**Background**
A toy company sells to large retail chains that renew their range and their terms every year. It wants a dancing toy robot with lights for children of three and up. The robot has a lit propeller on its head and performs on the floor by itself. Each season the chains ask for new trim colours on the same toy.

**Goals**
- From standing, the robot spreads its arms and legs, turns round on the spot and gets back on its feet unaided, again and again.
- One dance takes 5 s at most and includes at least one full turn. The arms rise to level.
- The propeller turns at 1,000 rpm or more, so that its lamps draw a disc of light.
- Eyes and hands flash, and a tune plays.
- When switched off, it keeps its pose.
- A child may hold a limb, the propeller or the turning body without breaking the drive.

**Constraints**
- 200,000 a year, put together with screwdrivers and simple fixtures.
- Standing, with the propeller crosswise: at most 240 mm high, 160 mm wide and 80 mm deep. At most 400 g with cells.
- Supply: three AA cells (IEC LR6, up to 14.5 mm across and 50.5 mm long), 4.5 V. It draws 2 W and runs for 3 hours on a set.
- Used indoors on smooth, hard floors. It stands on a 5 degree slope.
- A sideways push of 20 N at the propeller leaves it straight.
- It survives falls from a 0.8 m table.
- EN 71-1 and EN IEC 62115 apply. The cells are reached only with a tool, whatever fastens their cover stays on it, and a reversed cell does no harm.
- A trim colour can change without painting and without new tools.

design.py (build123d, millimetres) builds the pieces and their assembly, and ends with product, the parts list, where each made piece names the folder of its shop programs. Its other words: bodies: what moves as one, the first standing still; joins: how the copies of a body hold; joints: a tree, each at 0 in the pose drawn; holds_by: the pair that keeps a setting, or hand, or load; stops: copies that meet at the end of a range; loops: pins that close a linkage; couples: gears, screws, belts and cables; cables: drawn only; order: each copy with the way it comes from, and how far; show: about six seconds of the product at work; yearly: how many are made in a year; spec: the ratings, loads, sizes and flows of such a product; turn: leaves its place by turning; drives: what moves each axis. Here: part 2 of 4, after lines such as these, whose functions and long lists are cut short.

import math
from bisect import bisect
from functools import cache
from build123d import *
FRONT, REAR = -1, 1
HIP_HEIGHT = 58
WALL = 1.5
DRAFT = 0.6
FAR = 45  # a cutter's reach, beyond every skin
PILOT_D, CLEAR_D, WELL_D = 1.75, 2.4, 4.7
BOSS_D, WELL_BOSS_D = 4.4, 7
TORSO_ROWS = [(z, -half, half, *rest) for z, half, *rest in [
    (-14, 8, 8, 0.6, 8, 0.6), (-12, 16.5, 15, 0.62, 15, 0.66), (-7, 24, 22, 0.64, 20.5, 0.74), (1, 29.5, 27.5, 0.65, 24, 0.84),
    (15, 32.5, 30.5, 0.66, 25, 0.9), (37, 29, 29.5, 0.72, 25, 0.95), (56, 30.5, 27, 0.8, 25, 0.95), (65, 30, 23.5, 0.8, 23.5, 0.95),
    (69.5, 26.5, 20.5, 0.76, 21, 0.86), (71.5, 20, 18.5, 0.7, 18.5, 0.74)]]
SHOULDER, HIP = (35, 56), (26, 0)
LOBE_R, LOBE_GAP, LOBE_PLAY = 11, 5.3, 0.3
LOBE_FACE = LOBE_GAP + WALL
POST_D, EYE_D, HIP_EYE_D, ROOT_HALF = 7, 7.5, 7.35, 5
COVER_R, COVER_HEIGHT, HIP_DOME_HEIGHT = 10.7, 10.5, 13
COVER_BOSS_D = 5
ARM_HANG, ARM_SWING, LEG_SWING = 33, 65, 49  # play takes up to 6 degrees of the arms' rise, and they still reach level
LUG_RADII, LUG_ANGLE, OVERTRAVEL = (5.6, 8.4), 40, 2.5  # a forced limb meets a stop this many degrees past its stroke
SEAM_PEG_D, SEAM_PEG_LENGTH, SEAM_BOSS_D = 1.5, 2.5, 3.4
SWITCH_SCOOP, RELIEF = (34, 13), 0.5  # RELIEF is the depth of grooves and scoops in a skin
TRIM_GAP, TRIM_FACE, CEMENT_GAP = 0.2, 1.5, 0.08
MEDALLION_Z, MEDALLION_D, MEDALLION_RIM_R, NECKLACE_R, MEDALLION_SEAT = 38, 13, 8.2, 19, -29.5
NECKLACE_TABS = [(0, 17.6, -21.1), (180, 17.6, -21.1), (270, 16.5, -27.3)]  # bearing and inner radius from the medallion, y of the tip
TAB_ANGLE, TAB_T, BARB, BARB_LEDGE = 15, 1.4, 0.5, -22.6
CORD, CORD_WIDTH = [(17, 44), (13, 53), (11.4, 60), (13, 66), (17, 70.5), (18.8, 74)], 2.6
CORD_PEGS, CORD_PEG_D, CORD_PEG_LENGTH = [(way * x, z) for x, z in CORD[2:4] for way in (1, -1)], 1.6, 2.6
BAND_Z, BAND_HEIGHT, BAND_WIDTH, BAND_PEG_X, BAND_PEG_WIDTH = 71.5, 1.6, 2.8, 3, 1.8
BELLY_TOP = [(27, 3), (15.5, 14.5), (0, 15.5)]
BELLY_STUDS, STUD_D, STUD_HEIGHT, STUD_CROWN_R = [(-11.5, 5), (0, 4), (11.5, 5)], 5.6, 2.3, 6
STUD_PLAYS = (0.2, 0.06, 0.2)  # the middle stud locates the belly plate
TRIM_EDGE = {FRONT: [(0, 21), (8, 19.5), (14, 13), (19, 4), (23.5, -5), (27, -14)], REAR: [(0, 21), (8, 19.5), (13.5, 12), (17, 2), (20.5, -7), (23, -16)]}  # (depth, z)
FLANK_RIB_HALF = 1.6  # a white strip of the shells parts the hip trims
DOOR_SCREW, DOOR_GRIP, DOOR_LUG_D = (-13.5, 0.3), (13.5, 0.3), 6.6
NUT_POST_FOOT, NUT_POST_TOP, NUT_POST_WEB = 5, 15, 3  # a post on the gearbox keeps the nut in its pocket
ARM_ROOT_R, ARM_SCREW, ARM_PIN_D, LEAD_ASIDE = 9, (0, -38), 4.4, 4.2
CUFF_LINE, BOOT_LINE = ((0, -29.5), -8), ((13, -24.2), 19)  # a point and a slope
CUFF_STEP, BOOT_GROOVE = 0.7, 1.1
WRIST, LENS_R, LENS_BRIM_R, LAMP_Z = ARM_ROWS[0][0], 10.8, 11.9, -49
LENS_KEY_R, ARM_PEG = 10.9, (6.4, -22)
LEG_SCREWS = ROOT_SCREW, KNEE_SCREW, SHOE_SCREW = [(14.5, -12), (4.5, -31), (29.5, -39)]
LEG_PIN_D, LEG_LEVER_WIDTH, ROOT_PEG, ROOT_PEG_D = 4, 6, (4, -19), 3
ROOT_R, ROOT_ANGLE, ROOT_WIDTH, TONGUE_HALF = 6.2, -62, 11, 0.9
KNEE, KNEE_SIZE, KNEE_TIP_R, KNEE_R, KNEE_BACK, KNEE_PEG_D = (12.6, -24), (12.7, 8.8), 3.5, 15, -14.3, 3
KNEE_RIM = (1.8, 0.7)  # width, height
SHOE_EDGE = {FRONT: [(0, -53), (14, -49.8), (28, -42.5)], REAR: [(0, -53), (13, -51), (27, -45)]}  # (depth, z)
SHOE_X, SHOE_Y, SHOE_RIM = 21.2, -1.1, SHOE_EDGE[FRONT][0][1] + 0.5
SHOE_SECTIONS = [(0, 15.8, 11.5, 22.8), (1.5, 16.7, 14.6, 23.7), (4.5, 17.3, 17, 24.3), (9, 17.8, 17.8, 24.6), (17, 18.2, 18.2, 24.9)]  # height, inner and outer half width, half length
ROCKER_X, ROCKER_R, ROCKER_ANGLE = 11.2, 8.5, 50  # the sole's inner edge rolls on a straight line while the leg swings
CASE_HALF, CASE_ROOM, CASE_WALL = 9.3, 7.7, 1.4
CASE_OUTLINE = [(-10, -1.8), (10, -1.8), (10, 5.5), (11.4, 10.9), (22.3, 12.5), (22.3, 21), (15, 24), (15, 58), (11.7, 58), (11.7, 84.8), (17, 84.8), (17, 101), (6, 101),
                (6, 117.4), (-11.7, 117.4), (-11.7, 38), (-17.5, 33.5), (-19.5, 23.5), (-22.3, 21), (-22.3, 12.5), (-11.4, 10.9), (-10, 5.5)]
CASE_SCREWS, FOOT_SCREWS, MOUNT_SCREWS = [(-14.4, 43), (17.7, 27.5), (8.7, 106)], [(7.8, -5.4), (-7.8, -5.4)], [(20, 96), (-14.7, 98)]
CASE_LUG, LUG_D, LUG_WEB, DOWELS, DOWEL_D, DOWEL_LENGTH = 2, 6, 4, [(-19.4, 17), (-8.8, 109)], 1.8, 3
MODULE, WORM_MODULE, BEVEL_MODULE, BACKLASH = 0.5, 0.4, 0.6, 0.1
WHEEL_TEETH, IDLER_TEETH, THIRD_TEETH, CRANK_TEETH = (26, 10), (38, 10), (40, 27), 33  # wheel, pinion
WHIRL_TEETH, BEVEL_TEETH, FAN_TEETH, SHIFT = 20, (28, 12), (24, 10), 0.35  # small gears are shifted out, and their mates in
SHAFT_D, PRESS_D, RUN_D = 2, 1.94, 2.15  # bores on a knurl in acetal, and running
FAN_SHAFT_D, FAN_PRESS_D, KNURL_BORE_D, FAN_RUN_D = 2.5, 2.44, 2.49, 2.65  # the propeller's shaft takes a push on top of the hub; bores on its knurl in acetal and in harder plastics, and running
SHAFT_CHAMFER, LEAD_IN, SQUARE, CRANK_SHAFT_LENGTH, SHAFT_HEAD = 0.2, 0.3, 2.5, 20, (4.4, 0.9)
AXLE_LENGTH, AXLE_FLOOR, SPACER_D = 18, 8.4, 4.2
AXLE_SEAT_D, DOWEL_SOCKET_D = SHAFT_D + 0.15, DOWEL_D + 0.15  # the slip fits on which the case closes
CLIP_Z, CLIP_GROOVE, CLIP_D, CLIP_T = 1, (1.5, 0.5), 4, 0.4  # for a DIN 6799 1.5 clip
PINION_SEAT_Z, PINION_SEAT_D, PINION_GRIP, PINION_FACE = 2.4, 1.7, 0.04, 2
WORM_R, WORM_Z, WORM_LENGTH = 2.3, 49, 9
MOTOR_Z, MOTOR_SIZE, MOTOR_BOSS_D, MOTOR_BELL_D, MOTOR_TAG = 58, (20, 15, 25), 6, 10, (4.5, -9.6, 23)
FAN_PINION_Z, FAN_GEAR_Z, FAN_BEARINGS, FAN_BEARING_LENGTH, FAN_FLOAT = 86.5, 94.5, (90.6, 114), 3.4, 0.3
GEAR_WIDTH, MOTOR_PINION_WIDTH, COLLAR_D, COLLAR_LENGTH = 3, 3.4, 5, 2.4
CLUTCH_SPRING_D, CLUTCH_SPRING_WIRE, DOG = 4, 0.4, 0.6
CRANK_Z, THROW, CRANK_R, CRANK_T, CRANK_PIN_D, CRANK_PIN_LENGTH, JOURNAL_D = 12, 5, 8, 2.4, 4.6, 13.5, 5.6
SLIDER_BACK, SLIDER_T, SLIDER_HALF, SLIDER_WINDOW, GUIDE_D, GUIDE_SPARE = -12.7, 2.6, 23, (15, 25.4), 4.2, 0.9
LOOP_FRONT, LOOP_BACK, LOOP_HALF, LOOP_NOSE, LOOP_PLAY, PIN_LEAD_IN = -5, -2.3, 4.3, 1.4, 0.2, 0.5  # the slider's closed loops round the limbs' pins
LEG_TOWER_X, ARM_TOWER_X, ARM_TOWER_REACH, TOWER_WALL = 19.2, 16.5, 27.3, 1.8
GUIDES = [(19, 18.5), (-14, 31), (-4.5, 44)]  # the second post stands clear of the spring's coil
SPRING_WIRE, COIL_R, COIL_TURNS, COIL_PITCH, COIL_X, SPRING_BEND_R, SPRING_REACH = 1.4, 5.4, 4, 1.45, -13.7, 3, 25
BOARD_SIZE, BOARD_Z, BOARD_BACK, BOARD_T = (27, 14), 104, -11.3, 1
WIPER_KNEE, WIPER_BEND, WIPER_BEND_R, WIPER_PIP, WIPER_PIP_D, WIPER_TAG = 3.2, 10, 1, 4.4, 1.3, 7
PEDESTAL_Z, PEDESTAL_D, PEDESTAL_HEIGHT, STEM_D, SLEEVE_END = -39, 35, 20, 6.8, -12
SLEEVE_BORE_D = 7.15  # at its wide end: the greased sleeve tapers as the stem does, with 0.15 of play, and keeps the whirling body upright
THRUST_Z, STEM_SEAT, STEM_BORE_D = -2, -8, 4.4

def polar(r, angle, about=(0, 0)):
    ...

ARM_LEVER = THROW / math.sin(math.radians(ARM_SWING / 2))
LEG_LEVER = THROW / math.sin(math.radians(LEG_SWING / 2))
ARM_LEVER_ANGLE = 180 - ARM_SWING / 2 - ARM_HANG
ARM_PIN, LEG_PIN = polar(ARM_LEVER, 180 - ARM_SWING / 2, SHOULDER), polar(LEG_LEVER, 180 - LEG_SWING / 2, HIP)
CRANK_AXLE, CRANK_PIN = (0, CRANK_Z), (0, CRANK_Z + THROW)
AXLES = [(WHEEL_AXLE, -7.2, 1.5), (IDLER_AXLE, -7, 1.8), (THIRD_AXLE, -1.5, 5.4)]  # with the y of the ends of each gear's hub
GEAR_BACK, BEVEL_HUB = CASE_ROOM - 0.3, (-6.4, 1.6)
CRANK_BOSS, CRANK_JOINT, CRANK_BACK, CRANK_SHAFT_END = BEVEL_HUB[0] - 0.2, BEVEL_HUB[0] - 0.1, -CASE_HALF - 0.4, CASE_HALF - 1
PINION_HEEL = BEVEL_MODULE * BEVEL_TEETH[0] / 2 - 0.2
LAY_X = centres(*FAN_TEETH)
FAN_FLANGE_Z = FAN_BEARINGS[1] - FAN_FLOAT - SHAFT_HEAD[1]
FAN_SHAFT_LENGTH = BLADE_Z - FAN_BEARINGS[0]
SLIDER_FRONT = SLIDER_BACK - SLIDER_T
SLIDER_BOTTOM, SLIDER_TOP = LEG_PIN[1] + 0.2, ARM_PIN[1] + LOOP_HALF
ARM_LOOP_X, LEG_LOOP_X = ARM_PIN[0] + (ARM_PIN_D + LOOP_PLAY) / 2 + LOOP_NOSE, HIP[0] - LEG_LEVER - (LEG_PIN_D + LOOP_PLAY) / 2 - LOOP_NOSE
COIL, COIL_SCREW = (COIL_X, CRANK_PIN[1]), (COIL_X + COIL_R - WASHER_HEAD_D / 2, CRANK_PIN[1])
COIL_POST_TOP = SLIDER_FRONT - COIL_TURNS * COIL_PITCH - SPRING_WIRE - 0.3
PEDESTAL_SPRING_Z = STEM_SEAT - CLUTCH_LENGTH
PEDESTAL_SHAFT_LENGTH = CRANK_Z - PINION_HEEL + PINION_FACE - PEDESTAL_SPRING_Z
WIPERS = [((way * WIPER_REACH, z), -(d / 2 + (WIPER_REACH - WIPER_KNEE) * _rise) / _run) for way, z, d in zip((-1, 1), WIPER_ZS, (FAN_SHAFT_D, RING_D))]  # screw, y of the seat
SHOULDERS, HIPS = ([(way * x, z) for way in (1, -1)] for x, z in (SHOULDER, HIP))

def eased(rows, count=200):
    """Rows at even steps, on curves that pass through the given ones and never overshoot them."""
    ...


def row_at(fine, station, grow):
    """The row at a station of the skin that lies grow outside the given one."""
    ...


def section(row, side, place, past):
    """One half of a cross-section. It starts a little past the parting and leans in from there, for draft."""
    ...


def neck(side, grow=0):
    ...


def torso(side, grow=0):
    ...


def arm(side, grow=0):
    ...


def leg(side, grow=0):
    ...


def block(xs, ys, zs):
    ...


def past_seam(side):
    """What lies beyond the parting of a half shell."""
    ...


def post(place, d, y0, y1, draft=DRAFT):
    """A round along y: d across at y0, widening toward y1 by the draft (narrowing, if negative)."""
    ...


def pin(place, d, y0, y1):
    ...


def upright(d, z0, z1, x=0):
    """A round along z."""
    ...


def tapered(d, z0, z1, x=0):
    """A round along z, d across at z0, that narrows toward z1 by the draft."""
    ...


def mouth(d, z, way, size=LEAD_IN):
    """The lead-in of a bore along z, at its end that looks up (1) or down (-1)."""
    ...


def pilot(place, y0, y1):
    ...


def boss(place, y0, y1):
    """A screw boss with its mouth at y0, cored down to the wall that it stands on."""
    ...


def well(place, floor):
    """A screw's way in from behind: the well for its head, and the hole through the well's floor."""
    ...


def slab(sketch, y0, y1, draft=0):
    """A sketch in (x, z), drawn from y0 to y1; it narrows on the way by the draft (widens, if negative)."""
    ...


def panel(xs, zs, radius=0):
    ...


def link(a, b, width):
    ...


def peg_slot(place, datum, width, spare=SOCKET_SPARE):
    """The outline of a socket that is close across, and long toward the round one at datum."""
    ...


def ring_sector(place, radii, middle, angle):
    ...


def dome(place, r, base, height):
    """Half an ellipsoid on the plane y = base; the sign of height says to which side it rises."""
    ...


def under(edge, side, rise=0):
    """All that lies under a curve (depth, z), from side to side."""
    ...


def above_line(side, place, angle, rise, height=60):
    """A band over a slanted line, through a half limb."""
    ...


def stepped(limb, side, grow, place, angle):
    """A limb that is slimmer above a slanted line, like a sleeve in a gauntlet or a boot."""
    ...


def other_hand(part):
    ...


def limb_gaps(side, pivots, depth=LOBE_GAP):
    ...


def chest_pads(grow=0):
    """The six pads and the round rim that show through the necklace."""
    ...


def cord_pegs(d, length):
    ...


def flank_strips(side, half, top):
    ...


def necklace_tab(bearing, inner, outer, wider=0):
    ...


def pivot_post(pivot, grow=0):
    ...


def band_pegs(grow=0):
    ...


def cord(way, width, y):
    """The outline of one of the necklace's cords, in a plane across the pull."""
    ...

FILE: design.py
def make_necklace():
    """Three tabs and four pegs plug into the chest. Barbs on the tabs at the sides hold it while its cement sets, which runs under the pendant and the whole length of both cords."""
    with BuildPart() as outline:
        add(post((0, MEDALLION_Z), 2 * NECKLACE_R, -20, -FAR, -DRAFT))
        add([Solid.make_loft([cord(way, CORD_WIDTH + 0.5, 0), cord(way, CORD_WIDTH - 0.4, -34)], ruled=True) for way in (1, -1)])
        add(slab(chest_pads(0.15), -1, -FAR), mode=Mode.SUBTRACT)
    with BuildPart() as chest:
        add(torso(FRONT, CEMENT_GAP))
        add([slab(necklace_tab(bearing, r, r + TAB_T), tip, -FAR, -DRAFT) for bearing, r, tip in NECKLACE_TABS], mode=Mode.SUBTRACT)
        add(cord_pegs(CORD_PEG_D, CORD_PEG_LENGTH), mode=Mode.SUBTRACT)
    with BuildPart() as barb:
        _, r, tip = NECKLACE_TABS[0]
        with BuildSketch():
            Polygon((r + 0.5, tip), (NECKLACE_R, tip), (NECKLACE_R + BARB, BARB_LEDGE + 0.3), (NECKLACE_R + BARB, BARB_LEDGE), (r + 0.5, BARB_LEDGE), align=None)
        revolve(axis=Axis.Y, revolution_arc=TAB_ANGLE - 2)
    with BuildPart() as necklace:
        add(torso(FRONT, TRIM_FACE))
        add(outline.part, mode=Mode.INTERSECT)
        add(chest.part, mode=Mode.SUBTRACT)
        add([Pos(0, 0, MEDALLION_Z) * Rot(0, bearing + 1 - TAB_ANGLE / 2, 0) * barb.part for bearing, _, _ in NECKLACE_TABS[:2]])
    return necklace.part


def make_necklace_band():  # the necklace's loop behind the neck is a piece of its own
    """Two pegs place it, and it is cemented to neck and shoulders from end to end."""
    with BuildPart() as band:
        add(neck(REAR, BAND_WIDTH))
        add(block((-FAR, FAR), (0.2, FAR), (BAND_Z, BAND_Z + BAND_HEIGHT)), mode=Mode.INTERSECT)
        add(neck(REAR, CEMENT_GAP), mode=Mode.SUBTRACT)
        add(band_pegs())
    return band.part


def make_medallion():
    """It stands on its seat at z = 0."""
    r = MEDALLION_D / 2
    with BuildPart() as medallion:
        with BuildSketch(Plane.XZ):
            Polygon((0, -4), (1.2, -4), (1.5, -3.6), (1.5, 0), (r, 0), (r, 1.8), (r - 0.5, 2.3), (r - 1.6, 2.3), (r - 1.9, 1.9), (r - 2.3, 2.3), (0, 2.5), align=None)
        revolve(axis=Axis.Z)
    return medallion.part


def make_belly_plate():
    with BuildSketch() as outline:
        (side_x, side_z), (corner_x, corner_z), crown = BELLY_TOP
        with BuildLine():
            ThreePointArc((-corner_x, corner_z), crown, (corner_x, corner_z))
            Polyline((corner_x, corner_z), (side_x, side_z), (side_x, -15), (-side_x, -15), (-side_x, side_z), (-corner_x, corner_z))
        make_face()
        fillet(outline.vertices().group_by(Axis.Y)[-1], 4)
        for place, play in zip(BELLY_STUDS, STUD_PLAYS):
            with Locations(place):
                Circle((STUD_D + play) / 2, mode=Mode.SUBTRACT)
    with BuildPart() as plate:
        add(torso(FRONT, TRIM_FACE))
        add(slab(outline.sketch, -1, -FAR), mode=Mode.INTERSECT)
        add(under(TRIM_EDGE[FRONT], FRONT, 0.4), mode=Mode.SUBTRACT)
        add(torso(FRONT, TRIM_GAP), mode=Mode.SUBTRACT)
    return plate.part


def hip_domes(side, grow=0):
    return [dome(pivot, LOBE_R + grow, side * (LOBE_FACE - 0.5), side * (HIP_DOME_HEIGHT + grow)) for pivot in HIPS]


def trim_openings(side):
    return [*limb_gaps(side, HIPS, LOBE_FACE), *flank_strips(side, FLANK_RIB_HALF + 0.1, TRIM_EDGE[side][0][1] + 2), upright(STEM_D + 1.2, -18, -11)]


def hip_trim(side, posts):
    with BuildPart() as room:
        add(torso(side, TRIM_GAP))
        add(hip_domes(side, -1.4))
        add(trim_openings(side))
        add(posts, mode=Mode.SUBTRACT)
    with BuildPart() as trim:
        add(torso(side, TRIM_FACE))
        add(under(TRIM_EDGE[side], side), mode=Mode.INTERSECT)
        add(hip_domes(side))
        add(room.part, mode=Mode.SUBTRACT)
    return trim.part


def make_front_hip_trim():
    with BuildPart() as trim:
        add(hip_trim(FRONT, [post(pivot, COVER_BOSS_D, -LOBE_GAP - 0.1, -30) for pivot in HIPS]))
        add([pilot(pivot, -LOBE_GAP, -16) for pivot in HIPS], mode=Mode.SUBTRACT)
    return trim.part


def make_rear_hip_trim():
    """Its two posts are the hip pivots."""
    with BuildPart() as trim:
        add(hip_trim(REAR, [pivot_post(pivot) for pivot in HIPS]))
        add([pivot_post(pivot).split(Plane.XZ.offset(-LOBE_GAP)) for pivot in HIPS])
        add([well(pivot, -LOBE_GAP) for pivot in HIPS], mode=Mode.SUBTRACT)
    return trim.part


def flank(side):
    """The torso's side, as a shoulder cover meets it; the pivot is the origin."""
    row = row_at(eased(TORSO_ROWS)[0], SHOULDER[1], 0.35)
    return Solid.extrude(Face(section(row, side, lambda z, x, depth: (x - SHOULDER[0], depth, -20), 1)), (0, 0, 40))


def cover_dome(side, grow=0):
    return dome((0, 0), COVER_R + grow, side * (LOBE_FACE - 0.5), side * (COVER_HEIGHT + 0.5 + grow))


def shoulder_cover(side, core):
    with BuildPart() as cover:
        add(cover_dome(side))
        add(block((-20, 20), (0, side * LOBE_FACE), (-20, 20)), mode=Mode.SUBTRACT)
        add(cover_dome(side, -1.4), mode=Mode.SUBTRACT)
        add(flank(side), mode=Mode.SUBTRACT)
        add(core)
    return cover.part


def make_front_shoulder_cover():
    top = LOBE_FACE + COVER_HEIGHT - 1.1
    with BuildPart() as cover:
        add(shoulder_cover(FRONT, post((0, 0), COVER_BOSS_D, -LOBE_GAP - 0.1, -top)))
        add(pilot((0, 0), -LOBE_GAP, -top + 0.5), mode=Mode.SUBTRACT)
    return cover.part


def make_rear_shoulder_cover():
    """Its post is the shoulder's pivot."""
    with BuildPart() as cover:
        add(shoulder_cover(REAR, post((0, 0), POST_D, -LOBE_GAP, LOBE_FACE + COVER_HEIGHT - 1.3)))
        add(well((0, 0), -LOBE_GAP), mode=Mode.SUBTRACT)
    return cover.part


# ---------------------------------------------------------------- arms (modelled hanging plumb) and legs (standing)

@cache
def arm_body(side, grow=0):
    """The arm's outside: the limb, flattened to a round root where it lies between the lobes."""
    with BuildPart() as body:
        add(stepped(arm, side, grow, *CUFF_LINE))
        add(post((0, 0), 2 * (LOBE_R + 0.4 - grow), side * (ROOT_HALF + grow), side * 20, 2), mode=Mode.SUBTRACT)
        add(post((0, 0), 2 * (ARM_ROOT_R + grow), side * (ROOT_HALF + grow), -side * (2 + grow / 10)))
    return body.part


def wrist_openings():
    """Seats of the lens, its key and the 3 mm lamp."""
    brim = WRIST + WALL
    return [upright(2 * LENS_R + 0.2, WRIST - 2, brim + 0.5), upright(1.7, brim + 1, brim + 3, LENS_KEY_R),
            upright(3.1, LAMP_Z - 3, LAMP_Z + 2), upright(3.95, LAMP_Z - 1.05, LAMP_Z + 0.05)]


def along_lever(along, aside=0):
    return polar(aside, ARM_LEVER_ANGLE + 90, polar(along, ARM_LEVER_ANGLE))


def loop_room():
    """Where the slider's loop reaches into the root's front half."""
    with BuildSketch() as sector:
        Polygon((0, 0), polar(16, ARM_LEVER_ANGLE - 40), polar(16, ARM_LEVER_ANGLE + 40), align=None)
    return slab(sector.sketch, 0, -8, -DRAFT)


def lead_notch():
    return slab(link(along_lever(5.5, LEAD_ASIDE), along_lever(11, LEAD_ASIDE), 1.7), 0, 2.9)


def arm_half(side, bosses):
    bulkhead = WRIST + WALL + 1.5
    with BuildPart() as room:
        add(arm_body(side, -1.4))
        add(post((0, 0), EYE_D + 2.4, -side * 3, side * 6), mode=Mode.SUBTRACT)
        add(slab(panel((-20, 20), (bulkhead, bulkhead + 1.1)), -side * 3, side * 20, -DRAFT), mode=Mode.SUBTRACT)
        add(slab(panel((-3, 3), (bulkhead + 0.5, LAMP_Z + 1)), -side * 3, side * 20, -DRAFT), mode=Mode.SUBTRACT)
        add(bosses, mode=Mode.SUBTRACT)
    with BuildPart() as bump:
        with BuildSketch(Plane.XZ):
            with BuildLine():
                ThreePointArc((0.8, -6), (2.7, -1.5), (0.8, 7.5))
                Polyline((0.8, 7.5), (0, 7.5), (0, -6), (0.8, -6))
            make_face()
        revolve(axis=Axis.Z)
    with BuildPart() as half:
        add(arm_body(side))
        add([Rot(0, 0, side * angle) * Pos(13, 0, -45) * Rot(0, -11, 0) * Rot(0, 0, 180) * bump.part for angle in (-2, 60, 120, 182)])
        add(slab(ring_sector((0, 0), LUG_RADII, ARM_LEVER_ANGLE - 180, LUG_ANGLE), side * (ROOT_HALF - 0.5), side * (LOBE_FACE - 0.1)))
        add(room.part, mode=Mode.SUBTRACT)
        add(past_seam(side), mode=Mode.SUBTRACT)
        add(wrist_openings(), mode=Mode.SUBTRACT)
        add(post((0, 0), EYE_D, side * 6, -side * 3), mode=Mode.SUBTRACT)
    return half.part


@cache
def make_left_arm_front():
    with BuildPart() as half:
        add(arm_half(FRONT, [boss(ARM_SCREW, 0, -20), post(ARM_PEG, SEAM_BOSS_D, 0, -12)]))
        add(loop_room(), mode=Mode.SUBTRACT)
        add(pin(ARM_PEG, SEAM_PEG_D, 0, SEAM_PEG_LENGTH))
    return half.part


@cache
def make_left_arm_rear():
    """It carries the lever and the pin that the slider drives."""
    with BuildPart() as half:
        add(arm_half(REAR, [post(ARM_SCREW, WELL_BOSS_D, 0, 20), post(ARM_PEG, SEAM_BOSS_D, 0, 12)]))
        add(post(along_lever(ARM_LEVER), ARM_PIN_D + 1.3, ROOT_HALF, 0, 1))
        add(post(along_lever(ARM_LEVER), ARM_PIN_D + 1.2, LOOP_BACK + 0.4, 0, 2))
        add(post(along_lever(ARM_LEVER), ARM_PIN_D, LOOP_BACK + 0.4, LOOP_FRONT, -DRAFT))
        chamfer(half.faces().sort_by(Axis.Y)[0].edges(), PIN_LEAD_IN)
        add(post(along_lever(ARM_LEVER), 2.2, -0.6, ROOT_HALF + 1, 2), mode=Mode.SUBTRACT)
        add([well(ARM_SCREW, 0), lead_notch(), pin(ARM_PEG, SEAM_PEG_D + 0.1, 0, SEAM_PEG_LENGTH + 0.5)], mode=Mode.SUBTRACT)
    return half.part


def make_right_arm_front():
    return other_hand(make_left_arm_front())


def make_right_arm_rear():
    return other_hand(make_left_arm_rear())


def lens_dome(grow=0):
    with BuildPart() as body:
        with BuildSketch(Plane.XZ):
            with BuildLine():
                Polyline((0, 7.4 + grow), (0, 0), (LENS_R + grow, 0), (LENS_R + grow - 0.1, 3.2 + grow / 2))
                Bezier((LENS_R + grow - 0.1, 3.2 + grow / 2), (LENS_R + grow - 0.3, 6.4 + grow), (5, 7.4 + grow), (0, 7.4 + grow))
            make_face()
        revolve(axis=Axis.Z)
    return body.part


def make_hand_lens():
    """A clear fist with four fingers; the back of its brim is z = 0."""
    with BuildPart() as finger:
        Cone(2.9, 1.9, 7.5, align=(Align.CENTER, Align.CENTER, Align.MIN))
        fillet(finger.faces().sort_by(Axis.Z)[-1].edges(), 1.6)
    with BuildPart() as lens:
        add(lens_dome())
        Cylinder(LENS_BRIM_R, 1.2, align=(Align.CENTER, Align.CENTER, Align.MIN))
        with Locations((0, 0, 3.6)), PolarLocations(7.4, 4, start_angle=45):
            add(finger.part)
        add(lens_dome(-1.3), mode=Mode.SUBTRACT)
        with Locations((0, 0, 3)), PolarLocations(7.4, 4, start_angle=45):
            Cone(1.3, 0.7, 6.4, align=(Align.CENTER, Align.CENTER, Align.MIN), mode=Mode.SUBTRACT)
        add(upright(1.5, -1.2, 0, LENS_KEY_R))
    return lens.part


@cache
def leg_body(side, grow=0):
    """The leg's outside, hollowed at the top to swing round the hip."""
    with BuildPart() as body:
        add(stepped(leg, side, grow, *BOOT_LINE))
        add(post((0, 0), 2 * (LOBE_R + 0.8 - grow), -side * 3, side * 30, 1), mode=Mode.SUBTRACT)
    return body.part


def root_notch(side, grow=0):
    return slab(link((0, 0), polar(12, ROOT_ANGLE), ROOT_WIDTH + 0.4 + 2 * grow), -side * 3, side * (ROOT_HALF + 0.1 + grow), DRAFT)


def knee_outline(grow=0):
    """Two arcs that meet in round tips."""
    half_length, half_height = KNEE_SIZE
    with BuildSketch() as outline:
        with BuildLine():
            for way in (1, -1):
                ThreePointArc((-half_length, 0), (0, way * half_height), (half_length, 0))
        make_face()
        fillet(outline.vertices(), KNEE_TIP_R)
        if grow:
            offset(amount=grow)
    return Pos(*KNEE) * Rot(0, 0, BOOT_LINE[1] - 7) * outline.sketch


def knee_rim():
    width, height = KNEE_RIM
    with BuildPart() as rim:
        add(slab(knee_outline(width + 0.3), -2, -26, 1))
        add(leg_body(FRONT, height), mode=Mode.INTERSECT)
        add(slab(knee_outline(0.1), -1, -27), mode=Mode.SUBTRACT)
    return rim.part


def leg_half(side, bosses):
    with BuildPart() as room:
        add(leg_body(side, -WALL))
        add(bosses, mode=Mode.SUBTRACT)
    with BuildPart() as half:
        add([leg_body(side), knee_rim()] if side == FRONT else leg_body(side))
        add(above_line(side, *BOOT_LINE, 0, BOOT_GROOVE).cut(leg(side, -CUFF_STEP - RELIEF)), mode=Mode.SUBTRACT)
        add(room.part, mode=Mode.SUBTRACT)
        add(root_notch(side), mode=Mode.SUBTRACT)
        add(under(SHOE_EDGE[side], side, 0.6), mode=Mode.SUBTRACT)
        add(past_seam(side), mode=Mode.SUBTRACT)
    return half.part


def boss_level(place):
    """Two of a leg's screws clamp a tongue between their bosses."""
    return 0 if place == KNEE_SCREW else TONGUE_HALF


@cache
def make_left_leg_front():
    bosses = [boss(place, -boss_level(place), -30) for place in LEG_SCREWS]
    with BuildPart() as half:
        add(leg_half(FRONT, [*bosses, post(ROOT_PEG, ROOT_PEG_D + 0.8, -TONGUE_HALF, -30), post(KNEE, KNEE_PEG_D + 2.6, -16, -30)]))
        add(post(ROOT_PEG, ROOT_PEG_D, -TONGUE_HALF, 3, -DRAFT))
        add(pin(KNEE, KNEE_PEG_D + 0.06, -15, -30), mode=Mode.SUBTRACT)
    return half.part


@cache
def make_left_leg_rear():
    socket = post(ROOT_PEG, ROOT_PEG_D + 2.6, TONGUE_HALF, 30).cut(post(ROOT_PEG, ROOT_PEG_D + 0.1, TONGUE_HALF, 30, -DRAFT))
    with BuildPart() as half:
        add(leg_half(REAR, [socket, *[post(place, WELL_BOSS_D, boss_level(place), 30) for place in LEG_SCREWS]]))
        add([well(place, boss_level(place)) for place in LEG_SCREWS], mode=Mode.SUBTRACT)
    return half.part


def make_right_leg_front():
    return other_hand(make_left_leg_front())


def make_right_leg_rear():
    return other_hand(make_left_leg_rear())


@cache
def make_left_leg_root():
    """The leg's eye, with the lever and pin that the slider drives."""
    tip, heel = polar(LEG_LEVER, 180 - LEG_SWING / 2), polar(13.6, ROOT_ANGLE)
    with BuildSketch() as shank:
        Circle(ROOT_R)
        with Locations(polar(7, ROOT_ANGLE)):
            Rectangle(14, ROOT_WIDTH, rotation=ROOT_ANGLE)
    with BuildSketch() as pocket:
        with Locations(polar(9.2, ROOT_ANGLE)):
            RectangleRounded(6.4, ROOT_WIDTH - 3.2, 1, rotation=ROOT_ANGLE)
    with BuildPart() as root:
        for side in (FRONT, REAR):
            add(slab(shank.sketch, 0, side * ROOT_HALF, DRAFT))
            add(slab(pocket.sketch, side * TONGUE_HALF, side * 6, -DRAFT), mode=Mode.SUBTRACT)
        add([slab(link(a, b, 6.4), -TONGUE_HALF, TONGUE_HALF) for a, b in ((heel, ROOT_SCREW), (heel, ROOT_PEG), (ROOT_SCREW, ROOT_PEG))])
        add([slab(link((0, 0), tip, LEG_LEVER_WIDTH), 0, y, DRAFT) for y in (LOOP_BACK + 0.4, ROOT_HALF - 1)])
        add(slab(link(polar(ROOT_R + 1.5, 180 - LEG_SWING / 2), tip, 2.2), TONGUE_HALF, ROOT_HALF, -DRAFT), mode=Mode.SUBTRACT)
        add(post(tip, LEG_PIN_D, LOOP_BACK + 0.4, LOOP_FRONT - 0.2, -DRAFT))
        chamfer(root.faces().sort_by(Axis.Y)[0].edges(), PIN_LEAD_IN)
        add([post((0, 0), HIP_EYE_D, 0, side * 6) for side in (FRONT, REAR)], mode=Mode.SUBTRACT)
        add([pin(ROOT_SCREW, CLEAR_D, -2, 2), pin(ROOT_PEG, ROOT_PEG_D + 0.1, -2, 2)], mode=Mode.SUBTRACT)
    return root.part


def make_right_leg_root():
    return other_hand(make_left_leg_root())

@cache
def make_left_knee_cap():
    with BuildPart() as shin:
        add(leg_body(FRONT, 0.1))
        add(pin(KNEE, KNEE_PEG_D, -16.5, -30), mode=Mode.SUBTRACT)
    with BuildPart() as cap:
        add(slab(knee_outline(), KNEE_BACK, -26, 1))
        with Locations((KNEE[0] + 0.4, -9.6, KNEE[1] - 2.4)):
            Sphere(KNEE_R, mode=Mode.INTERSECT)
        add(shin.part, mode=Mode.SUBTRACT)
    return cap.part


def make_right_knee_cap():
    return other_hand(make_left_knee_cap())


def shoe_body(grow=0):
    wires = []
    for height, inner, outer, length in eased(SHOE_SECTIONS, 14)[0]:
        z = height - HIP_HEIGHT - grow * (1 - height / 8.5)
        corners = [(1, 0.62), (0.62, 1), (-0.62, 1), (-1, 0.62), (-1, -0.62), (-0.62, -1), (0.62, -1), (1, -0.62)]
        middle, half = SHOE_X + (outer - inner) / 2, (outer + inner) / 2
        poles = [(middle + u * (half + grow), SHOE_Y + v * (length + grow), z) for u, v in [(1, 0), *corners, (1, 0)]]
        wires.append(Wire([Edge.make_bspline(poles, [0, 0, 0, 0, 1, 1, 2, 2, 3, 3, 4, 4, 4, 4], 3)]))
    centre = (ROCKER_X, ROCKER_R - HIP_HEIGHT)
    start, end = (polar(ROCKER_R + grow, angle, centre) for angle in (270, 270 - ROCKER_ANGLE))
    with BuildSketch() as rocker:
        with BuildLine():
            ThreePointArc(start, polar(ROCKER_R + grow, 260, centre), end)
            Polyline(end, polar(15, 180 - ROCKER_ANGLE, end), (-10, -65), (start[0], -65), start)
        make_face()
    return Solid.make_loft(wires).cut(slab(rocker.sketch, -FAR, FAR))


def shoe_line(rise=0):
    return under(SHOE_EDGE[FRONT], FRONT, rise).fuse(under(SHOE_EDGE[REAR], REAR, rise))


@cache
def make_left_shoe():
    """A tray under the leg; its tongue is clamped by the leg's lowest screw."""
    x, z = SHOE_SCREW
    floor = WALL - HIP_HEIGHT
    with BuildPart() as shoe:
        add(shoe_body())
        add(shoe_line(0.5), mode=Mode.INTERSECT)
        add(shoe_body(-WALL), mode=Mode.SUBTRACT)
        with BuildSketch(Plane.XY.offset(floor - 0.5)):
            with Locations((x - 0.5, 0)):
                Rectangle(9, 2 * (TONGUE_HALF + (z + 4 - floor) * math.tan(math.radians(DRAFT))))
        extrude(amount=z - floor - 3.5, taper=DRAFT)
        add(slab(link((x, z - 4), (x, z), 6.6), -TONGUE_HALF, TONGUE_HALF))
        add(pin(SHOE_SCREW, CLEAR_D, -2, 2), mode=Mode.SUBTRACT)
    return shoe.part


def make_right_shoe():
    return other_hand(make_left_shoe())


# ---------------------------------------------------------------- gears; most stand on z = 0

def flank_points(teeth, module, shift=0):
    """(radius, half angle) along an involute tooth of 20 degrees, from its root to its tip."""
    pressure, pitch = math.radians(20), module * teeth / 2
    base, root, tip = pitch * math.cos(pressure), pitch - module * (1.25 - shift), pitch + module * (1 + shift)
    thick = module * (math.pi / 2 + 2 * shift * math.tan(pressure)) - BACKLASH / 2
    involute = lambda a: math.tan(a) - a
    half = lambda r: math.degrees(thick / 2 / pitch + involute(pressure) - involute(math.acos(min(base / r, 1))))
    radii = [root, base, (base + tip) / 2, tip] if base > root + 0.05 else [root, (root + tip) / 2, tip]
    return [(r, half(r)) for r in radii]


def spur(teeth, shift=0, module=MODULE):
    points, edges = flank_points(teeth, module, shift), []
    for k in range(teeth):
        turn = 360 * k / teeth
        left, right = ([polar(r, turn + way * half) for r, half in points] for way in (-1, 1))
        for side in (left, right):
            edges.append(Edge.make_three_point_arc(*side[-3:]))
            edges += [Edge.make_line(*side[:2])] if len(side) > 3 else []
        edges += [Edge.make_line(left[-1], right[-1]), Edge.make_line(right[0], polar(points[0][0], turn + 360 / teeth - points[0][1]))]
    return Face(Wire(edges))


def bevel_rays(teeth, other):
    """A straight bevel tooth as rays from the cone's apex: (angle from the axis, half angle about it)."""
    cone = math.atan2(teeth, other)
    virtual, length = teeth / math.cos(cone), BEVEL_MODULE * math.hypot(teeth, other) / 2
    return [(cone + math.atan((r - BEVEL_MODULE * virtual / 2) / length), half / math.cos(cone)) for r, half in flank_points(virtual, BEVEL_MODULE)]


def compound_gear(teeth, shifts, length, wheel_module=MODULE):
    """A wheel with a pinion on top of it, running on a 2 mm axle."""
    with BuildPart() as gear:
        extrude(spur(teeth[0], shifts[0], wheel_module), amount=GEAR_WIDTH, dir=(0, 0, 1))
        extrude(spur(teeth[1], shifts[1]), amount=length, dir=(0, 0, 1))
        Hole(RUN_D / 2)
        add([mouth(RUN_D, 0, -1, SHAFT_CHAMFER), mouth(RUN_D, length, 1, SHAFT_CHAMFER)], mode=Mode.SUBTRACT)
    return gear.part


def make_worm_wheel():
    return compound_gear(WHEEL_TEETH, (0, SHIFT), AXLES[0][2] - AXLES[0][1], WORM_MODULE)


def make_idler_gear():
    return compound_gear(IDLER_TEETH, (-SHIFT, SHIFT), AXLES[1][2] - AXLES[1][1])


def make_third_gear():
    """Its wheel drives the bevel wheel, and its pinion, which is cored round a shorter hub, the crank gear."""
    _, front, back = AXLES[2]
    length, hub = GEAR_BACK - front, back - front
    with BuildPart() as gear:
        add(compound_gear(THIRD_TEETH, (-SHIFT, 0), length))
        add(tapered(MODULE * THIRD_TEETH[1] - 4, length, GEAR_WIDTH), mode=Mode.SUBTRACT)
        add(tapered(SPACER_D + 0.6, GEAR_WIDTH, hub))
        add([upright(RUN_D, 0, hub), mouth(RUN_D, hub, 1, SHAFT_CHAMFER)], mode=Mode.SUBTRACT)
    return gear.part


def make_lay_gear():
    return compound_gear(FAN_TEETH, (-SHIFT, SHIFT), FAN_GEAR_Z + GEAR_WIDTH - FAN_PINION_Z)


def make_motor_pinion():
    with BuildPart() as pinion:
        extrude(spur(FAN_TEETH[1], SHIFT), amount=MOTOR_PINION_WIDTH, dir=(0, 0, 1))
        Hole(PRESS_D / 2)
        add(mouth(PRESS_D, 0, -1), mode=Mode.SUBTRACT)
    return pinion.part


def dogs(z):
    """Four ramps of the clutch, pointing down from z."""
    with BuildPart() as ramps:
        for plane in (Plane.XZ, Plane.YZ):
            with BuildSketch(plane):
                Polygon((-DOG - 0.2, z), (-0.2, z - DOG), (0.2, z - DOG), (DOG + 0.2, z), align=None)
            extrude(amount=COLLAR_D / 2 + 0.5, both=True)
    return ramps.part


def make_propeller_gear():
    """The clutch spring presses its ramps into a collar's, and it ratchets when the blades are held."""
    with BuildPart() as gear:
        extrude(spur(FAN_TEETH[0], -SHIFT), amount=GEAR_WIDTH, dir=(0, 0, 1))
        add(dogs(0))
        Hole(FAN_RUN_D / 2)
    return gear.part


def make_collar(bore=PRESS_D):
    with BuildPart() as collar:
        Cylinder(COLLAR_D / 2, COLLAR_LENGTH, align=(Align.CENTER, Align.CENTER, Align.MIN))
        add(dogs(COLLAR_LENGTH), mode=Mode.SUBTRACT)
        Hole(bore / 2)
        add(mouth(bore, COLLAR_LENGTH, 1), mode=Mode.SUBTRACT)
    return collar.part


def make_worm():
    """One right-hand start; at z = 0 its gap faces +x."""
    lead, slope = math.pi * WORM_MODULE, math.tan(math.radians(20))
    root, out = WORM_R - 1.25 * WORM_MODULE, WORM_R + 1.2 * WORM_MODULE
    half = lambda r: lead / 4 + BACKLASH * 0.3 + (r - WORM_R) * slope
    with BuildPart() as turn:
        with BuildSketch(Plane.XZ):
            Polygon((root, -half(root)), (out, -half(out)), (out, half(out)), (root, half(root)), align=None)
        with BuildLine():
            Helix(lead, lead, WORM_R)
        sweep(is_frenet=True)
    with BuildPart() as worm:
        Cylinder(WORM_R + WORM_MODULE, WORM_LENGTH, rotation=(0, 0, 90))
        for k in range(-5, 5):
            add(Pos(0, 0, k * lead) * turn.part, mode=Mode.SUBTRACT)
        Hole(PRESS_D / 2)
        add(mouth(PRESS_D, WORM_LENGTH / 2, 1), mode=Mode.SUBTRACT)
    return worm.part


def square_bore(start, end):
    """A tight seat of the crank shaft, with a lead-in at its start."""
    half, way = (SQUARE - 0.05) / 2, math.copysign(1, start - end)
    return [block((-half, half), (-half, half), (start, end)), mouth(2 * half, start, way, 0.6)]


def make_crank_gear():
    """The bevel wheel runs on its long hub. The crank shaft bottoms in its bore, and the crank on the hub's end."""
    shoulder, hub, floor = GEAR_BACK - BEVEL_HUB[1] - 0.2, GEAR_BACK - CRANK_JOINT, GEAR_BACK - CRANK_SHAFT_END
    with BuildPart() as gear:
        extrude(spur(CRANK_TEETH), amount=GEAR_WIDTH - 0.1, dir=(0, 0, 1))
        add(upright(JOURNAL_D, GEAR_BACK - CASE_HALF + 0.1, 0))
        add([tapered(JOURNAL_D + 1.6, 0, shoulder), tapered(JOURNAL_D + 0.2, shoulder, hub)])
        add([*square_bore(floor + 8, floor), tapered(3.8, hub, floor + 8)], mode=Mode.SUBTRACT)
    return gear.part


def make_bevel_wheel():
    """It runs loose on the crank gear's hub, about 2.4 times as fast, and turns the pedestal. The apex of its bevel teeth lies in the gearbox's parting."""
    apex, length = -BEVEL_HUB[0], BEVEL_HUB[1] - BEVEL_HUB[0]
    rays, heel = bevel_rays(*BEVEL_TEETH), BEVEL_MODULE * BEVEL_TEETH[0] / 2
    toe, sections = heel - 2.2, []
    for x in (toe, heel):
        side = [(x * math.tan(math.radians(half)), apex - x / math.cos(math.radians(half)) / math.tan(angle)) for angle, half in rays]
        side = [(side[0][0], 1), *side]
        sections.append(Wire.make_polygon([(x, y, z) for y, z in side] + [(x, -y, z) for y, z in reversed(side)]))
    (inner, web), (outer, rim) = [(r, apex - r / math.tan(rays[0][0]) - 0.05) for r in (toe - 0.1, heel + 0.1)]
    with BuildPart() as wheel:
        with BuildSketch(Plane.XZ):
            Polygon((0, 0), (outer, 0), (outer, rim), (inner, web), (0, web), align=None)
        revolve(axis=Axis.Z)
        with PolarLocations(0, BEVEL_TEETH[0]):
            add(Solid.make_loft(sections, ruled=True))
        extrude(spur(WHIRL_TEETH, SHIFT), amount=length, dir=(0, 0, 1))
        add([tapered(JOURNAL_D + 0.4, length, 0), mouth(JOURNAL_D + 0.4, length, 1, SHAFT_CHAMFER)], mode=Mode.SUBTRACT)
    return wheel.part


def make_pedestal_pinion():
    """The apex of its bevel teeth is the origin. The lead-in of its bore stops on the step of the shaft."""
    teeth, seat, bore = BEVEL_TEETH[1], PINION_SEAT_Z - CRANK_Z, PINION_SEAT_D - PINION_GRIP
    rays = bevel_rays(*reversed(BEVEL_TEETH))
    sections = []
    for depth in (PINION_HEEL, PINION_HEEL - PINION_FACE):
        tooth = [(depth * math.tan(angle), -half) for angle, half in rays] + [(depth * math.tan(angle), half) for angle, half in reversed(rays)]
        sections.append(Wire.make_polygon([(*polar(r, 360 * k / teeth + half), -depth) for k in range(teeth) for r, half in tooth]))
    with BuildPart() as pinion:
        add(Solid.make_loft(sections, ruled=True))
        add(upright(5, seat, -PINION_HEEL))
        add([upright(bore, seat, 0), mouth(bore, seat, -1, (SHAFT_D - bore) / 2)], mode=Mode.SUBTRACT)
    return pinion.part


# ---------------------------------------------------------------- gearbox, crank and slider

def case_outline():
    with BuildSketch() as sketch:
        Polygon(*CASE_OUTLINE, align=None)
        fillet([v for v in sketch.vertices() if v.X < -17 and 23 < v.Y < 34], 6)
        fillet([v for v in sketch.vertices() if abs(v.X) > 22 or v.Y > 117 or v.X == 17], 2)
    return sketch.sketch


def case_rooms():
    """Three rooms: for the crank's gears, the motor and the propeller's gears."""
    width, _, length = MOTOR_SIZE
    with BuildSketch() as rooms:
        add(case_outline())
        offset(amount=-CASE_WALL)
        add(panel((-30, 30), (-5, 0.9)), mode=Mode.SUBTRACT)
        add(panel((-30, 30), (MOTOR_Z - 0.1 - CASE_WALL, MOTOR_Z - 0.1)), mode=Mode.SUBTRACT)
        add(panel((-30, 30), (MOTOR_Z + length + 0.1, FAN_PINION_Z - 0.2)), mode=Mode.SUBTRACT)
        add(panel((-30, 3.6), (FAN_BEARINGS[0], FAN_BEARINGS[0] + CASE_WALL)), mode=Mode.SUBTRACT)
        add(panel((-2.85, 2.85), (FAN_BEARINGS[1], FAN_BEARINGS[1] + FAN_BEARING_LENGTH)), mode=Mode.SUBTRACT)
        add(panel((4.6, 30), (FAN_GEAR_Z + GEAR_WIDTH + DOG + 0.3, 102)), mode=Mode.SUBTRACT)  # the propeller's gear has room to ratchet
    return rooms.sketch


def case_bores():
    """Half-round seats in the parting, for the upright shafts and the motor's bosses."""
    top = MOTOR_Z + MOTOR_SIZE[2]
    return [tapered(SLEEVE_BORE_D, SLEEVE_END - 1, THRUST_Z + 0.1), mouth(SLEEVE_BORE_D, SLEEVE_END, -1),
            upright(RUN_D, THRUST_Z, 1.5), upright(MOTOR_BOSS_D + 0.1, MOTOR_Z - 2, MOTOR_Z + 1),
            upright(MOTOR_BELL_D + 0.1, top - 1, FAN_PINION_Z), upright(SHAFT_D + 0.05, FAN_PINION_Z - 2.2, FAN_PINION_Z + 14, LAY_X),
            upright(FAN_RUN_D, FAN_BEARINGS[0] - 0.5, FAN_BEARINGS[1] + FAN_BEARING_LENGTH + 0.5)]


def lug_webs(places, width, y, draft=0):
    """Webs that tie the screws' lugs to the case's wall: sideways, or up from the feet."""
    roots = [(x - math.copysign(1, x), z + LUG_WEB) if (x, z) in FOOT_SCREWS else (x - math.copysign(LUG_WEB, x), z) for x, z in places]
    return [slab(link(place, root, width), 0, y, draft) for place, root in zip(places, roots)]


def foot_bar(y):
    """It ties both foot lugs to the pedestal's sleeve."""
    return slab(link(*FOOT_SCREWS, LUG_D - 0.4), 0, y, DRAFT)


def nut_post_web(width, y0, y1, draft=0):
    """It ties the post behind the door's nut to the case's wall."""
    return slab(link(DOOR_SCREW, (DOOR_SCREW[0] + LUG_WEB, DOOR_SCREW[1]), width), y0, y1, draft)


def case_half(side, inside, lugs):
    with BuildPart() as room:
        add(slab(case_rooms(), 0, side * CASE_ROOM, DRAFT))
        add([*inside, *[post(place, DOWEL_D + 2.2, 0, side * 9) for place in DOWELS]], mode=Mode.SUBTRACT)
    with BuildPart() as case:
        add(slab(case_outline(), 0, side * CASE_HALF, DRAFT))
        add(slab(panel((-5, 5), (SLEEVE_END, 0)), 0, side * 5, DRAFT))
        add(lugs)
        add(room.part, mode=Mode.SUBTRACT)
        add(case_bores(), mode=Mode.SUBTRACT)
    return case.part


def tag_window():
    return block((-6.5, 6.5), (-5, -12), (MOTOR_Z + 21, MOTOR_Z + 24.5))


@cache
def make_gearbox_front():
    spacers = [post(axle, SPACER_D, y - 0.2, -9) for axle, y, _ in AXLES]
    lugs = [foot_bar(-CASE_LUG), *lug_webs(CASE_SCREWS + FOOT_SCREWS, LUG_D, -CASE_LUG)]
    floor, fence = AXLE_FLOOR - AXLE_LENGTH - 0.1, BOARD_Z + BOARD_SIZE[1] / 2 + 0.1
    with BuildPart() as case:
        add(case_half(FRONT, [*spacers, post(CRANK_AXLE, JOURNAL_D + 2.8, CRANK_BOSS, -9), post((0, BOARD_Z), BOSS_D, -4.6, -9)], lugs))
        add([pin(axle, SPACER_D, 0.5 - CASE_HALF, floor - 1) for axle, _, _ in AXLES])
        for place in GUIDES:
            add(post(place, 5.8, SLIDER_BACK + 0.1, 0.5 - CASE_HALF))
            add(pin(place, GUIDE_D, SLIDER_BACK + 0.1, SLIDER_FRONT - 0.2))
        chamfer(case.faces().group_by(Axis.Y)[0].edges(), LEAD_IN)
        add([post(place, DOWEL_D, 0, DOWEL_LENGTH, -DRAFT) for place in DOWELS])
        chamfer(case.faces().group_by(Axis.Y)[-1].edges(), LEAD_IN)
        # the board's boss and rest, and two fences that keep it from turning
        add([pin((x, BOARD_Z), d, 0.5 - CASE_HALF, BOARD_BACK) for x, d in ((0, BOSS_D), (-9.5, 2))])
        add([block((x - 1.2, x + 1.2), (0.5 - CASE_HALF, BOARD_BACK - BOARD_T), (fence, fence + 1.4)) for x in (-9.5, 4)])
        add([pilot(place, SLIDER_FRONT - 0.2, 0.5 - CASE_ROOM) for place in GUIDES], mode=Mode.SUBTRACT)
        add(pilot((0, BOARD_Z), BOARD_BACK, -4), mode=Mode.SUBTRACT)
        add([pin(place, CLEAR_D, 1, -3) for place in CASE_SCREWS + FOOT_SCREWS], mode=Mode.SUBTRACT)
        for axle, y, _ in AXLES:
            add([post(axle, AXLE_SEAT_D, floor, 0), backward(axle, y - 0.2) * mouth(AXLE_SEAT_D, 0, 1, 0.4)], mode=Mode.SUBTRACT)
        add([pin(CRANK_AXLE, JOURNAL_D + 0.2, 0, -12), tag_window()], mode=Mode.SUBTRACT)
    return case.part


@cache
def make_gearbox_rear():
    spacers = [post(axle, SPACER_D, y + 0.2, 9) for axle, _, y in AXLES]
    webs = [foot_bar(CASE_LUG), *lug_webs(CASE_SCREWS + FOOT_SCREWS, 3.8, CASE_HALF, DRAFT), *lug_webs(MOUNT_SCREWS, 5.6, CASE_HALF, DRAFT),
            nut_post_web(NUT_POST_WEB, NUT_POST_FOOT, CASE_HALF, DRAFT)]
    with BuildPart() as case:
        add(case_half(REAR, [*spacers, pin(CRANK_AXLE, JOURNAL_D + 2.8, GEAR_BACK + 0.1, 9)], webs))
        add([post(place, 5.8, CASE_HALF, 0) for place in CASE_SCREWS + FOOT_SCREWS])
        add([post(place, WELL_BOSS_D, CASE_HALF, 0) for place in MOUNT_SCREWS])
        # the post behind the door's nut, hollow for the screw's tip
        add(post(DOOR_SCREW, BOSS_D, NUT_POST_TOP, NUT_POST_FOOT))
        add(post(DOOR_SCREW, CLEAR_D, NUT_POST_TOP, NUT_POST_FOOT, 0.5), mode=Mode.SUBTRACT)
        # each wiper has a post for its screw, and a rib with the pip that keeps it from turning
        for (x, z), y in WIPERS:
            pip, foot = (x + math.copysign(WIPER_PIP, x), z), (x + 1.5 if x < 0 else 4, FAN_BEARINGS[1] + FAN_BEARING_LENGTH - 0.4)
            add([post((x, z), BOSS_D + 0.2, 0, end, -DRAFT) for end in (y, CASE_HALF)])
            add([slab(link((x, z), pip, 2.4), 0, end, DRAFT) for end in (y, CASE_HALF)])
            add([slab(link((x, z), foot, 2.2), 0, CASE_HALF, DRAFT), pin(pip, WIPER_PIP_D - 0.1, y, y - 1)])
        add([pilot(place, 0, 10) for place in CASE_SCREWS] + [pilot(place, y, 10) for place, y in WIPERS], mode=Mode.SUBTRACT)
        add([post(place, CLEAR_D, 10, -1, 0.5) for place in FOOT_SCREWS], mode=Mode.SUBTRACT)
        add([post(place, WELL_D, CASE_HALF - WALL, -1) for place in MOUNT_SCREWS], mode=Mode.SUBTRACT)
        add([pin(place, CLEAR_D, 5, 10) for place in MOUNT_SCREWS], mode=Mode.SUBTRACT)
        # the lower dowel has a round socket, the upper one a slot
        lower, upper = DOWELS
        add([post(lower, DOWEL_SOCKET_D, 0, CASE_ROOM, -DRAFT), slab(peg_slot(upper, lower, DOWEL_SOCKET_D), 0, CASE_ROOM, DRAFT)], mode=Mode.SUBTRACT)
        for axle, _, y in AXLES:  # a guide, then a tight seat with a floor
            add([pin(axle, SHAFT_D - 0.02, y, AXLE_FLOOR), post(axle, SHAFT_D + 0.01, AXLE_FLOOR - 2.5, y), forward(axle, y + 0.2) * mouth(SHAFT_D + 0.05, 0, 1)], mode=Mode.SUBTRACT)
        add(pin(CRANK_AXLE, JOURNAL_D + 0.2, 5, 12), mode=Mode.SUBTRACT)
    return case.part


def make_crank():
    """The back of its disc is z = 0, and its pin stands on +y."""
    with BuildPart() as crank:
        Cylinder(CRANK_R, CRANK_T, align=(Align.CENTER, Align.CENTER, Align.MIN))
        with Locations((0, THROW)):
            add(tapered(CRANK_PIN_D, CRANK_T, CRANK_T + CRANK_PIN_LENGTH))
        chamfer(crank.faces().sort_by(Axis.Z)[-1].edges(), 0.8)
        Cylinder(JOURNAL_D / 2, CRANK_JOINT - CRANK_BACK, align=(Align.CENTER, Align.CENTER, Align.MAX))
        chamfer(crank.faces().sort_by(Axis.Z)[0].edges(), LEAD_IN)
        add(square_bore(CRANK_BACK - CRANK_JOINT, CRANK_T), mode=Mode.SUBTRACT)
        with Locations((0, THROW)):
            add(tapered(1.8, CRANK_T + CRANK_PIN_LENGTH, CRANK_T + 1), mode=Mode.SUBTRACT)
    return crank.part


def make_crank_shaft():
    with BuildPart() as shaft:
        Box(SQUARE, SQUARE, CRANK_SHAFT_LENGTH, align=(Align.CENTER, Align.CENTER, Align.MIN))
    return shaft.part


def round_shaft(length):
    with BuildPart() as shaft:
        Cylinder(SHAFT_D / 2, length, align=(Align.CENTER, Align.CENTER, Align.MIN))
        chamfer(shaft.edges().filter_by(GeomType.CIRCLE), SHAFT_CHAMFER)
    return shaft.part


def flanged_profile(length, flange_z, end_d=SHAFT_D, step_z=0, d=SHAFT_D):
    """The half section (r, z) of a headed shaft: its flange begins at flange_z, and its upper end may step down to end_d."""
    r, end, rim, c = d / 2, end_d / 2, SHAFT_HEAD[0] / 2, SHAFT_CHAMFER
    foot = [(0, 0), (r - c, 0), (r, c), (r, flange_z)] if flange_z > 0 else [(0, flange_z)]
    step = [(r, step_z), (end, step_z + r - end)] if step_z else []
    return [*foot, (rim, flange_z), (rim, flange_z + SHAFT_HEAD[1]), (r, flange_z + SHAFT_HEAD[1]), *step, (end, length - c), (end - c, length), (0, length)]


FAN_SHAFT = flanged_profile(FAN_SHAFT_LENGTH, FAN_FLANGE_Z - FAN_BEARINGS[0], FAN_SHAFT_D, d=FAN_SHAFT_D)
PEDESTAL_SHAFT = flanged_profile(PEDESTAL_SHAFT_LENGTH, -SHAFT_HEAD[1], PINION_SEAT_D, PINION_SEAT_Z - PEDESTAL_SPRING_Z)


def make_propeller_shaft():
    """Its flange seats the clutch's spring. It is knurled for the collar, and for the propeller's hub and lamp strip."""
    return turned(*FAN_SHAFT)


def make_pedestal_shaft():
    """Its head, under z = 0, seats the clutch's spring, and a clip in its groove takes a pull on the pedestal. The collar passes the slimmer knurl of the pinion freely."""
    groove_d, width = CLIP_GROOVE
    with BuildPart() as shaft:
        add(turned(*PEDESTAL_SHAFT))
        with Locations((0, 0, CLIP_Z - PEDESTAL_SPRING_Z)):
            add(tube(groove_d + 2, 1, width), mode=Mode.SUBTRACT)
    return shaft.part


def pin_slot(pivot, lever, at, d, grow=0):
    """The slot of a loop: the pin draws in toward the middle at half stroke."""
    return link((pivot[0] - lever - 0.1, at[1]), (at[0] + 0.1, at[1]), d + LOOP_PLAY + 2 * grow)


def loop(outline, *pin_way):
    """A tower from the slider's back, with the slot for a limb's pin and its lead-in."""
    with BuildPart() as tower:
        add(slab(outline, SLIDER_BACK, LOOP_BACK, DRAFT))
        add(slab(pin_slot(*pin_way), LOOP_FRONT, LOOP_BACK, -DRAFT), mode=Mode.SUBTRACT)
        add(slab(pin_slot(*pin_way), LOOP_FRONT, SLIDER_BACK, DRAFT), mode=Mode.SUBTRACT)
        chamfer(tower.faces().sort_by(Axis.Y)[-1].inner_wires()[0].edges(), PIN_LEAD_IN)
    return tower.part


def arm_slant():
    """What the arm's tower leaves free for the shell's flank."""
    with BuildPart() as room:
        with BuildSketch(Plane.XY.offset(ARM_PIN[1])):
            Polygon((SLIDER_HALF, SLIDER_BACK - 1), (SLIDER_HALF, SLIDER_BACK), (ARM_TOWER_REACH, LOOP_FRONT), (FAR, LOOP_FRONT), (FAR, SLIDER_BACK - 1), align=None)
        extrude(amount=LOOP_HALF + 1, both=True)
    return room.part


def leg_slant():
    """What the leg's tower leaves free for the shell's crotch."""
    with BuildPart() as room:
        with BuildSketch(Plane.YZ.offset(LEG_PIN[0])):
            low = LEG_PIN[1] - LOOP_HALF
            Polygon((SLIDER_FRONT, SLIDER_BOTTOM + 1.8), (SLIDER_BACK, SLIDER_BOTTOM), (LOOP_FRONT - 0.3, low), (LOOP_FRONT - 0.3, -FAR), (SLIDER_FRONT, -FAR), align=None)
        extrude(amount=LOOP_HALF + 0.8, both=True)
    return room.part


def slider_towers():
    """The left side's two towers. The arm's is a box, and two ribs brace the leg's."""
    with BuildSketch() as arm_outline:
        add(panel((ARM_TOWER_X, ARM_LOOP_X), (ARM_PIN[1] - LOOP_HALF, SLIDER_TOP)))
        fillet(arm_outline.vertices().group_by(Axis.X)[-1], LOOP_HALF - 0.2)
    with BuildSketch() as leg_outline:
        add(panel((LEG_LOOP_X, LEG_TOWER_X), (LEG_PIN[1] - LOOP_HALF, LEG_PIN[1] + LOOP_HALF)))
        fillet([v for v in leg_outline.vertices() if v.X < LEG_PIN[0] or v.Y < LEG_PIN[1]], LOOP_HALF - 0.3)
    with BuildPart() as towers:
        add([loop(arm_outline.sketch, SHOULDER, ARM_LEVER, ARM_PIN, ARM_PIN_D), loop(leg_outline.sketch, HIP, LEG_LEVER, LEG_PIN, LEG_PIN_D)])
        add(arm_slant(), mode=Mode.SUBTRACT)
        top = LEG_PIN[1] + LOOP_HALF
        add([slab(panel((x - 1.6, x), (top - 1, top + 4)), SLIDER_BACK, CRANK_BACK, DRAFT) for x in (LEG_TOWER_X - 0.1, LEG_TOWER_X - 4.3)])
    return towers.part


def make_slider():
    """Drawn at the top of its stroke. Four towers reach back to the pins of arms and legs, and end in closed loops."""
    wide, high = SLIDER_WINDOW
    with BuildSketch() as plate:
        side = [(wide / 2 + 0.5, CRANK_PIN[1] - high / 2 - 2.6), (wide / 2 + 2, CRANK_PIN[1] - high / 2 - 2), (wide / 2 + 2.2, SLIDER_BOTTOM), (LEG_TOWER_X, SLIDER_BOTTOM), (LEG_TOWER_X, 11.4),
                (SLIDER_HALF, 15.8), (SLIDER_HALF, SLIDER_TOP)]
        Polygon(*side, *[(-x, z) for x, z in reversed(side)], align=None)
        with Locations(CRANK_PIN):
            RectangleRounded(wide, high, 2.3, mode=Mode.SUBTRACT)
        for x, z in [*GUIDES, (-GUIDES[2][0], GUIDES[2][1])]:
            play = 0.6 if (x, z) == GUIDES[1] else 0.25  # two posts guide it; the third only holds it flat
            add(link((x, z - GUIDE_SPARE), (x, z + 2 * THROW + GUIDE_SPARE), GUIDE_D + play), mode=Mode.SUBTRACT)
    with BuildPart() as slider:
        add(slider_towers())
        mirror(about=Plane.YZ)
        add(slab(plate.sketch, SLIDER_BACK, SLIDER_FRONT))
        add([leg_slant(), other_hand(leg_slant())], mode=Mode.SUBTRACT)
        for way in (1, -1):
            pocket = panel((way * (ARM_TOWER_X + TOWER_WALL), way * (SLIDER_HALF - TOWER_WALL + 0.3)), (SLIDER_TOP - 2 * LOOP_HALF + TOWER_WALL, SLIDER_TOP - TOWER_WALL), 0.6)
            add(slab(pocket, SLIDER_FRONT, LOOP_BACK - TOWER_WALL, DRAFT), mode=Mode.SUBTRACT)
        # the spring's post with a boss for the screw that keeps it on, and the tab that parts its legs
        post_d = 0.9 * (2 * COIL_R - SPRING_WIRE)
        add(post(COIL, post_d, COIL_POST_TOP, SLIDER_FRONT))
        add(post(COIL, post_d - 2.6, SLIDER_FRONT, COIL_POST_TOP), mode=Mode.SUBTRACT)
        add(post(COIL_SCREW, BOSS_D + 0.2, COIL_POST_TOP, SLIDER_FRONT))
        add(pilot(COIL_SCREW, COIL_POST_TOP, SLIDER_BACK + 1), mode=Mode.SUBTRACT)
        half = SPRING_BEND_R - SPRING_WIRE / 2 + 0.03
        add(slab(panel((wide / 2 + 0.3, COIL_X + SPRING_REACH - 0.5), (CRANK_PIN[1] - half, CRANK_PIN[1] + half)), SLIDER_FRONT, COIL_POST_TOP - 1.2, DRAFT))
        chamfer(slider.faces().sort_by(Axis.Y)[0].edges().filter_by(Axis.X), 1.2)
    return slider.part


def make_crank_spring():
    """Its crossed legs pinch the slider's tab, and the crank pin runs between them. A forced limb parts them, and winds the coil tighter."""
    rise = COIL_TURNS * COIL_PITCH
    with BuildPart() as spring:
        with Locations((0, 0, -SPRING_WIRE / 2)):
            add(tube(2 * COIL_R + SPRING_WIRE, SPRING_WIRE, rise + SPRING_WIRE))
        fillet(spring.edges().filter_by(GeomType.CIRCLE).sort_by(SortBy.RADIUS)[-2:], SPRING_WIRE / 2)
        for way, z in ((1, 0), (-1, rise)):
            knee = (COIL_R + SPRING_BEND_R, way * SPRING_BEND_R)
            with BuildLine(Plane.XY.offset(z)):
                Line((SPRING_REACH, knee[1]), knee)
                JernArc(knee, (-1, 0), SPRING_BEND_R, way * 75)
            with BuildSketch(Plane.YZ.offset(SPRING_REACH)):
                with Locations((knee[1], z)):
                    Circle(SPRING_WIRE / 2 - 0.005)
            sweep()
    return spring.part
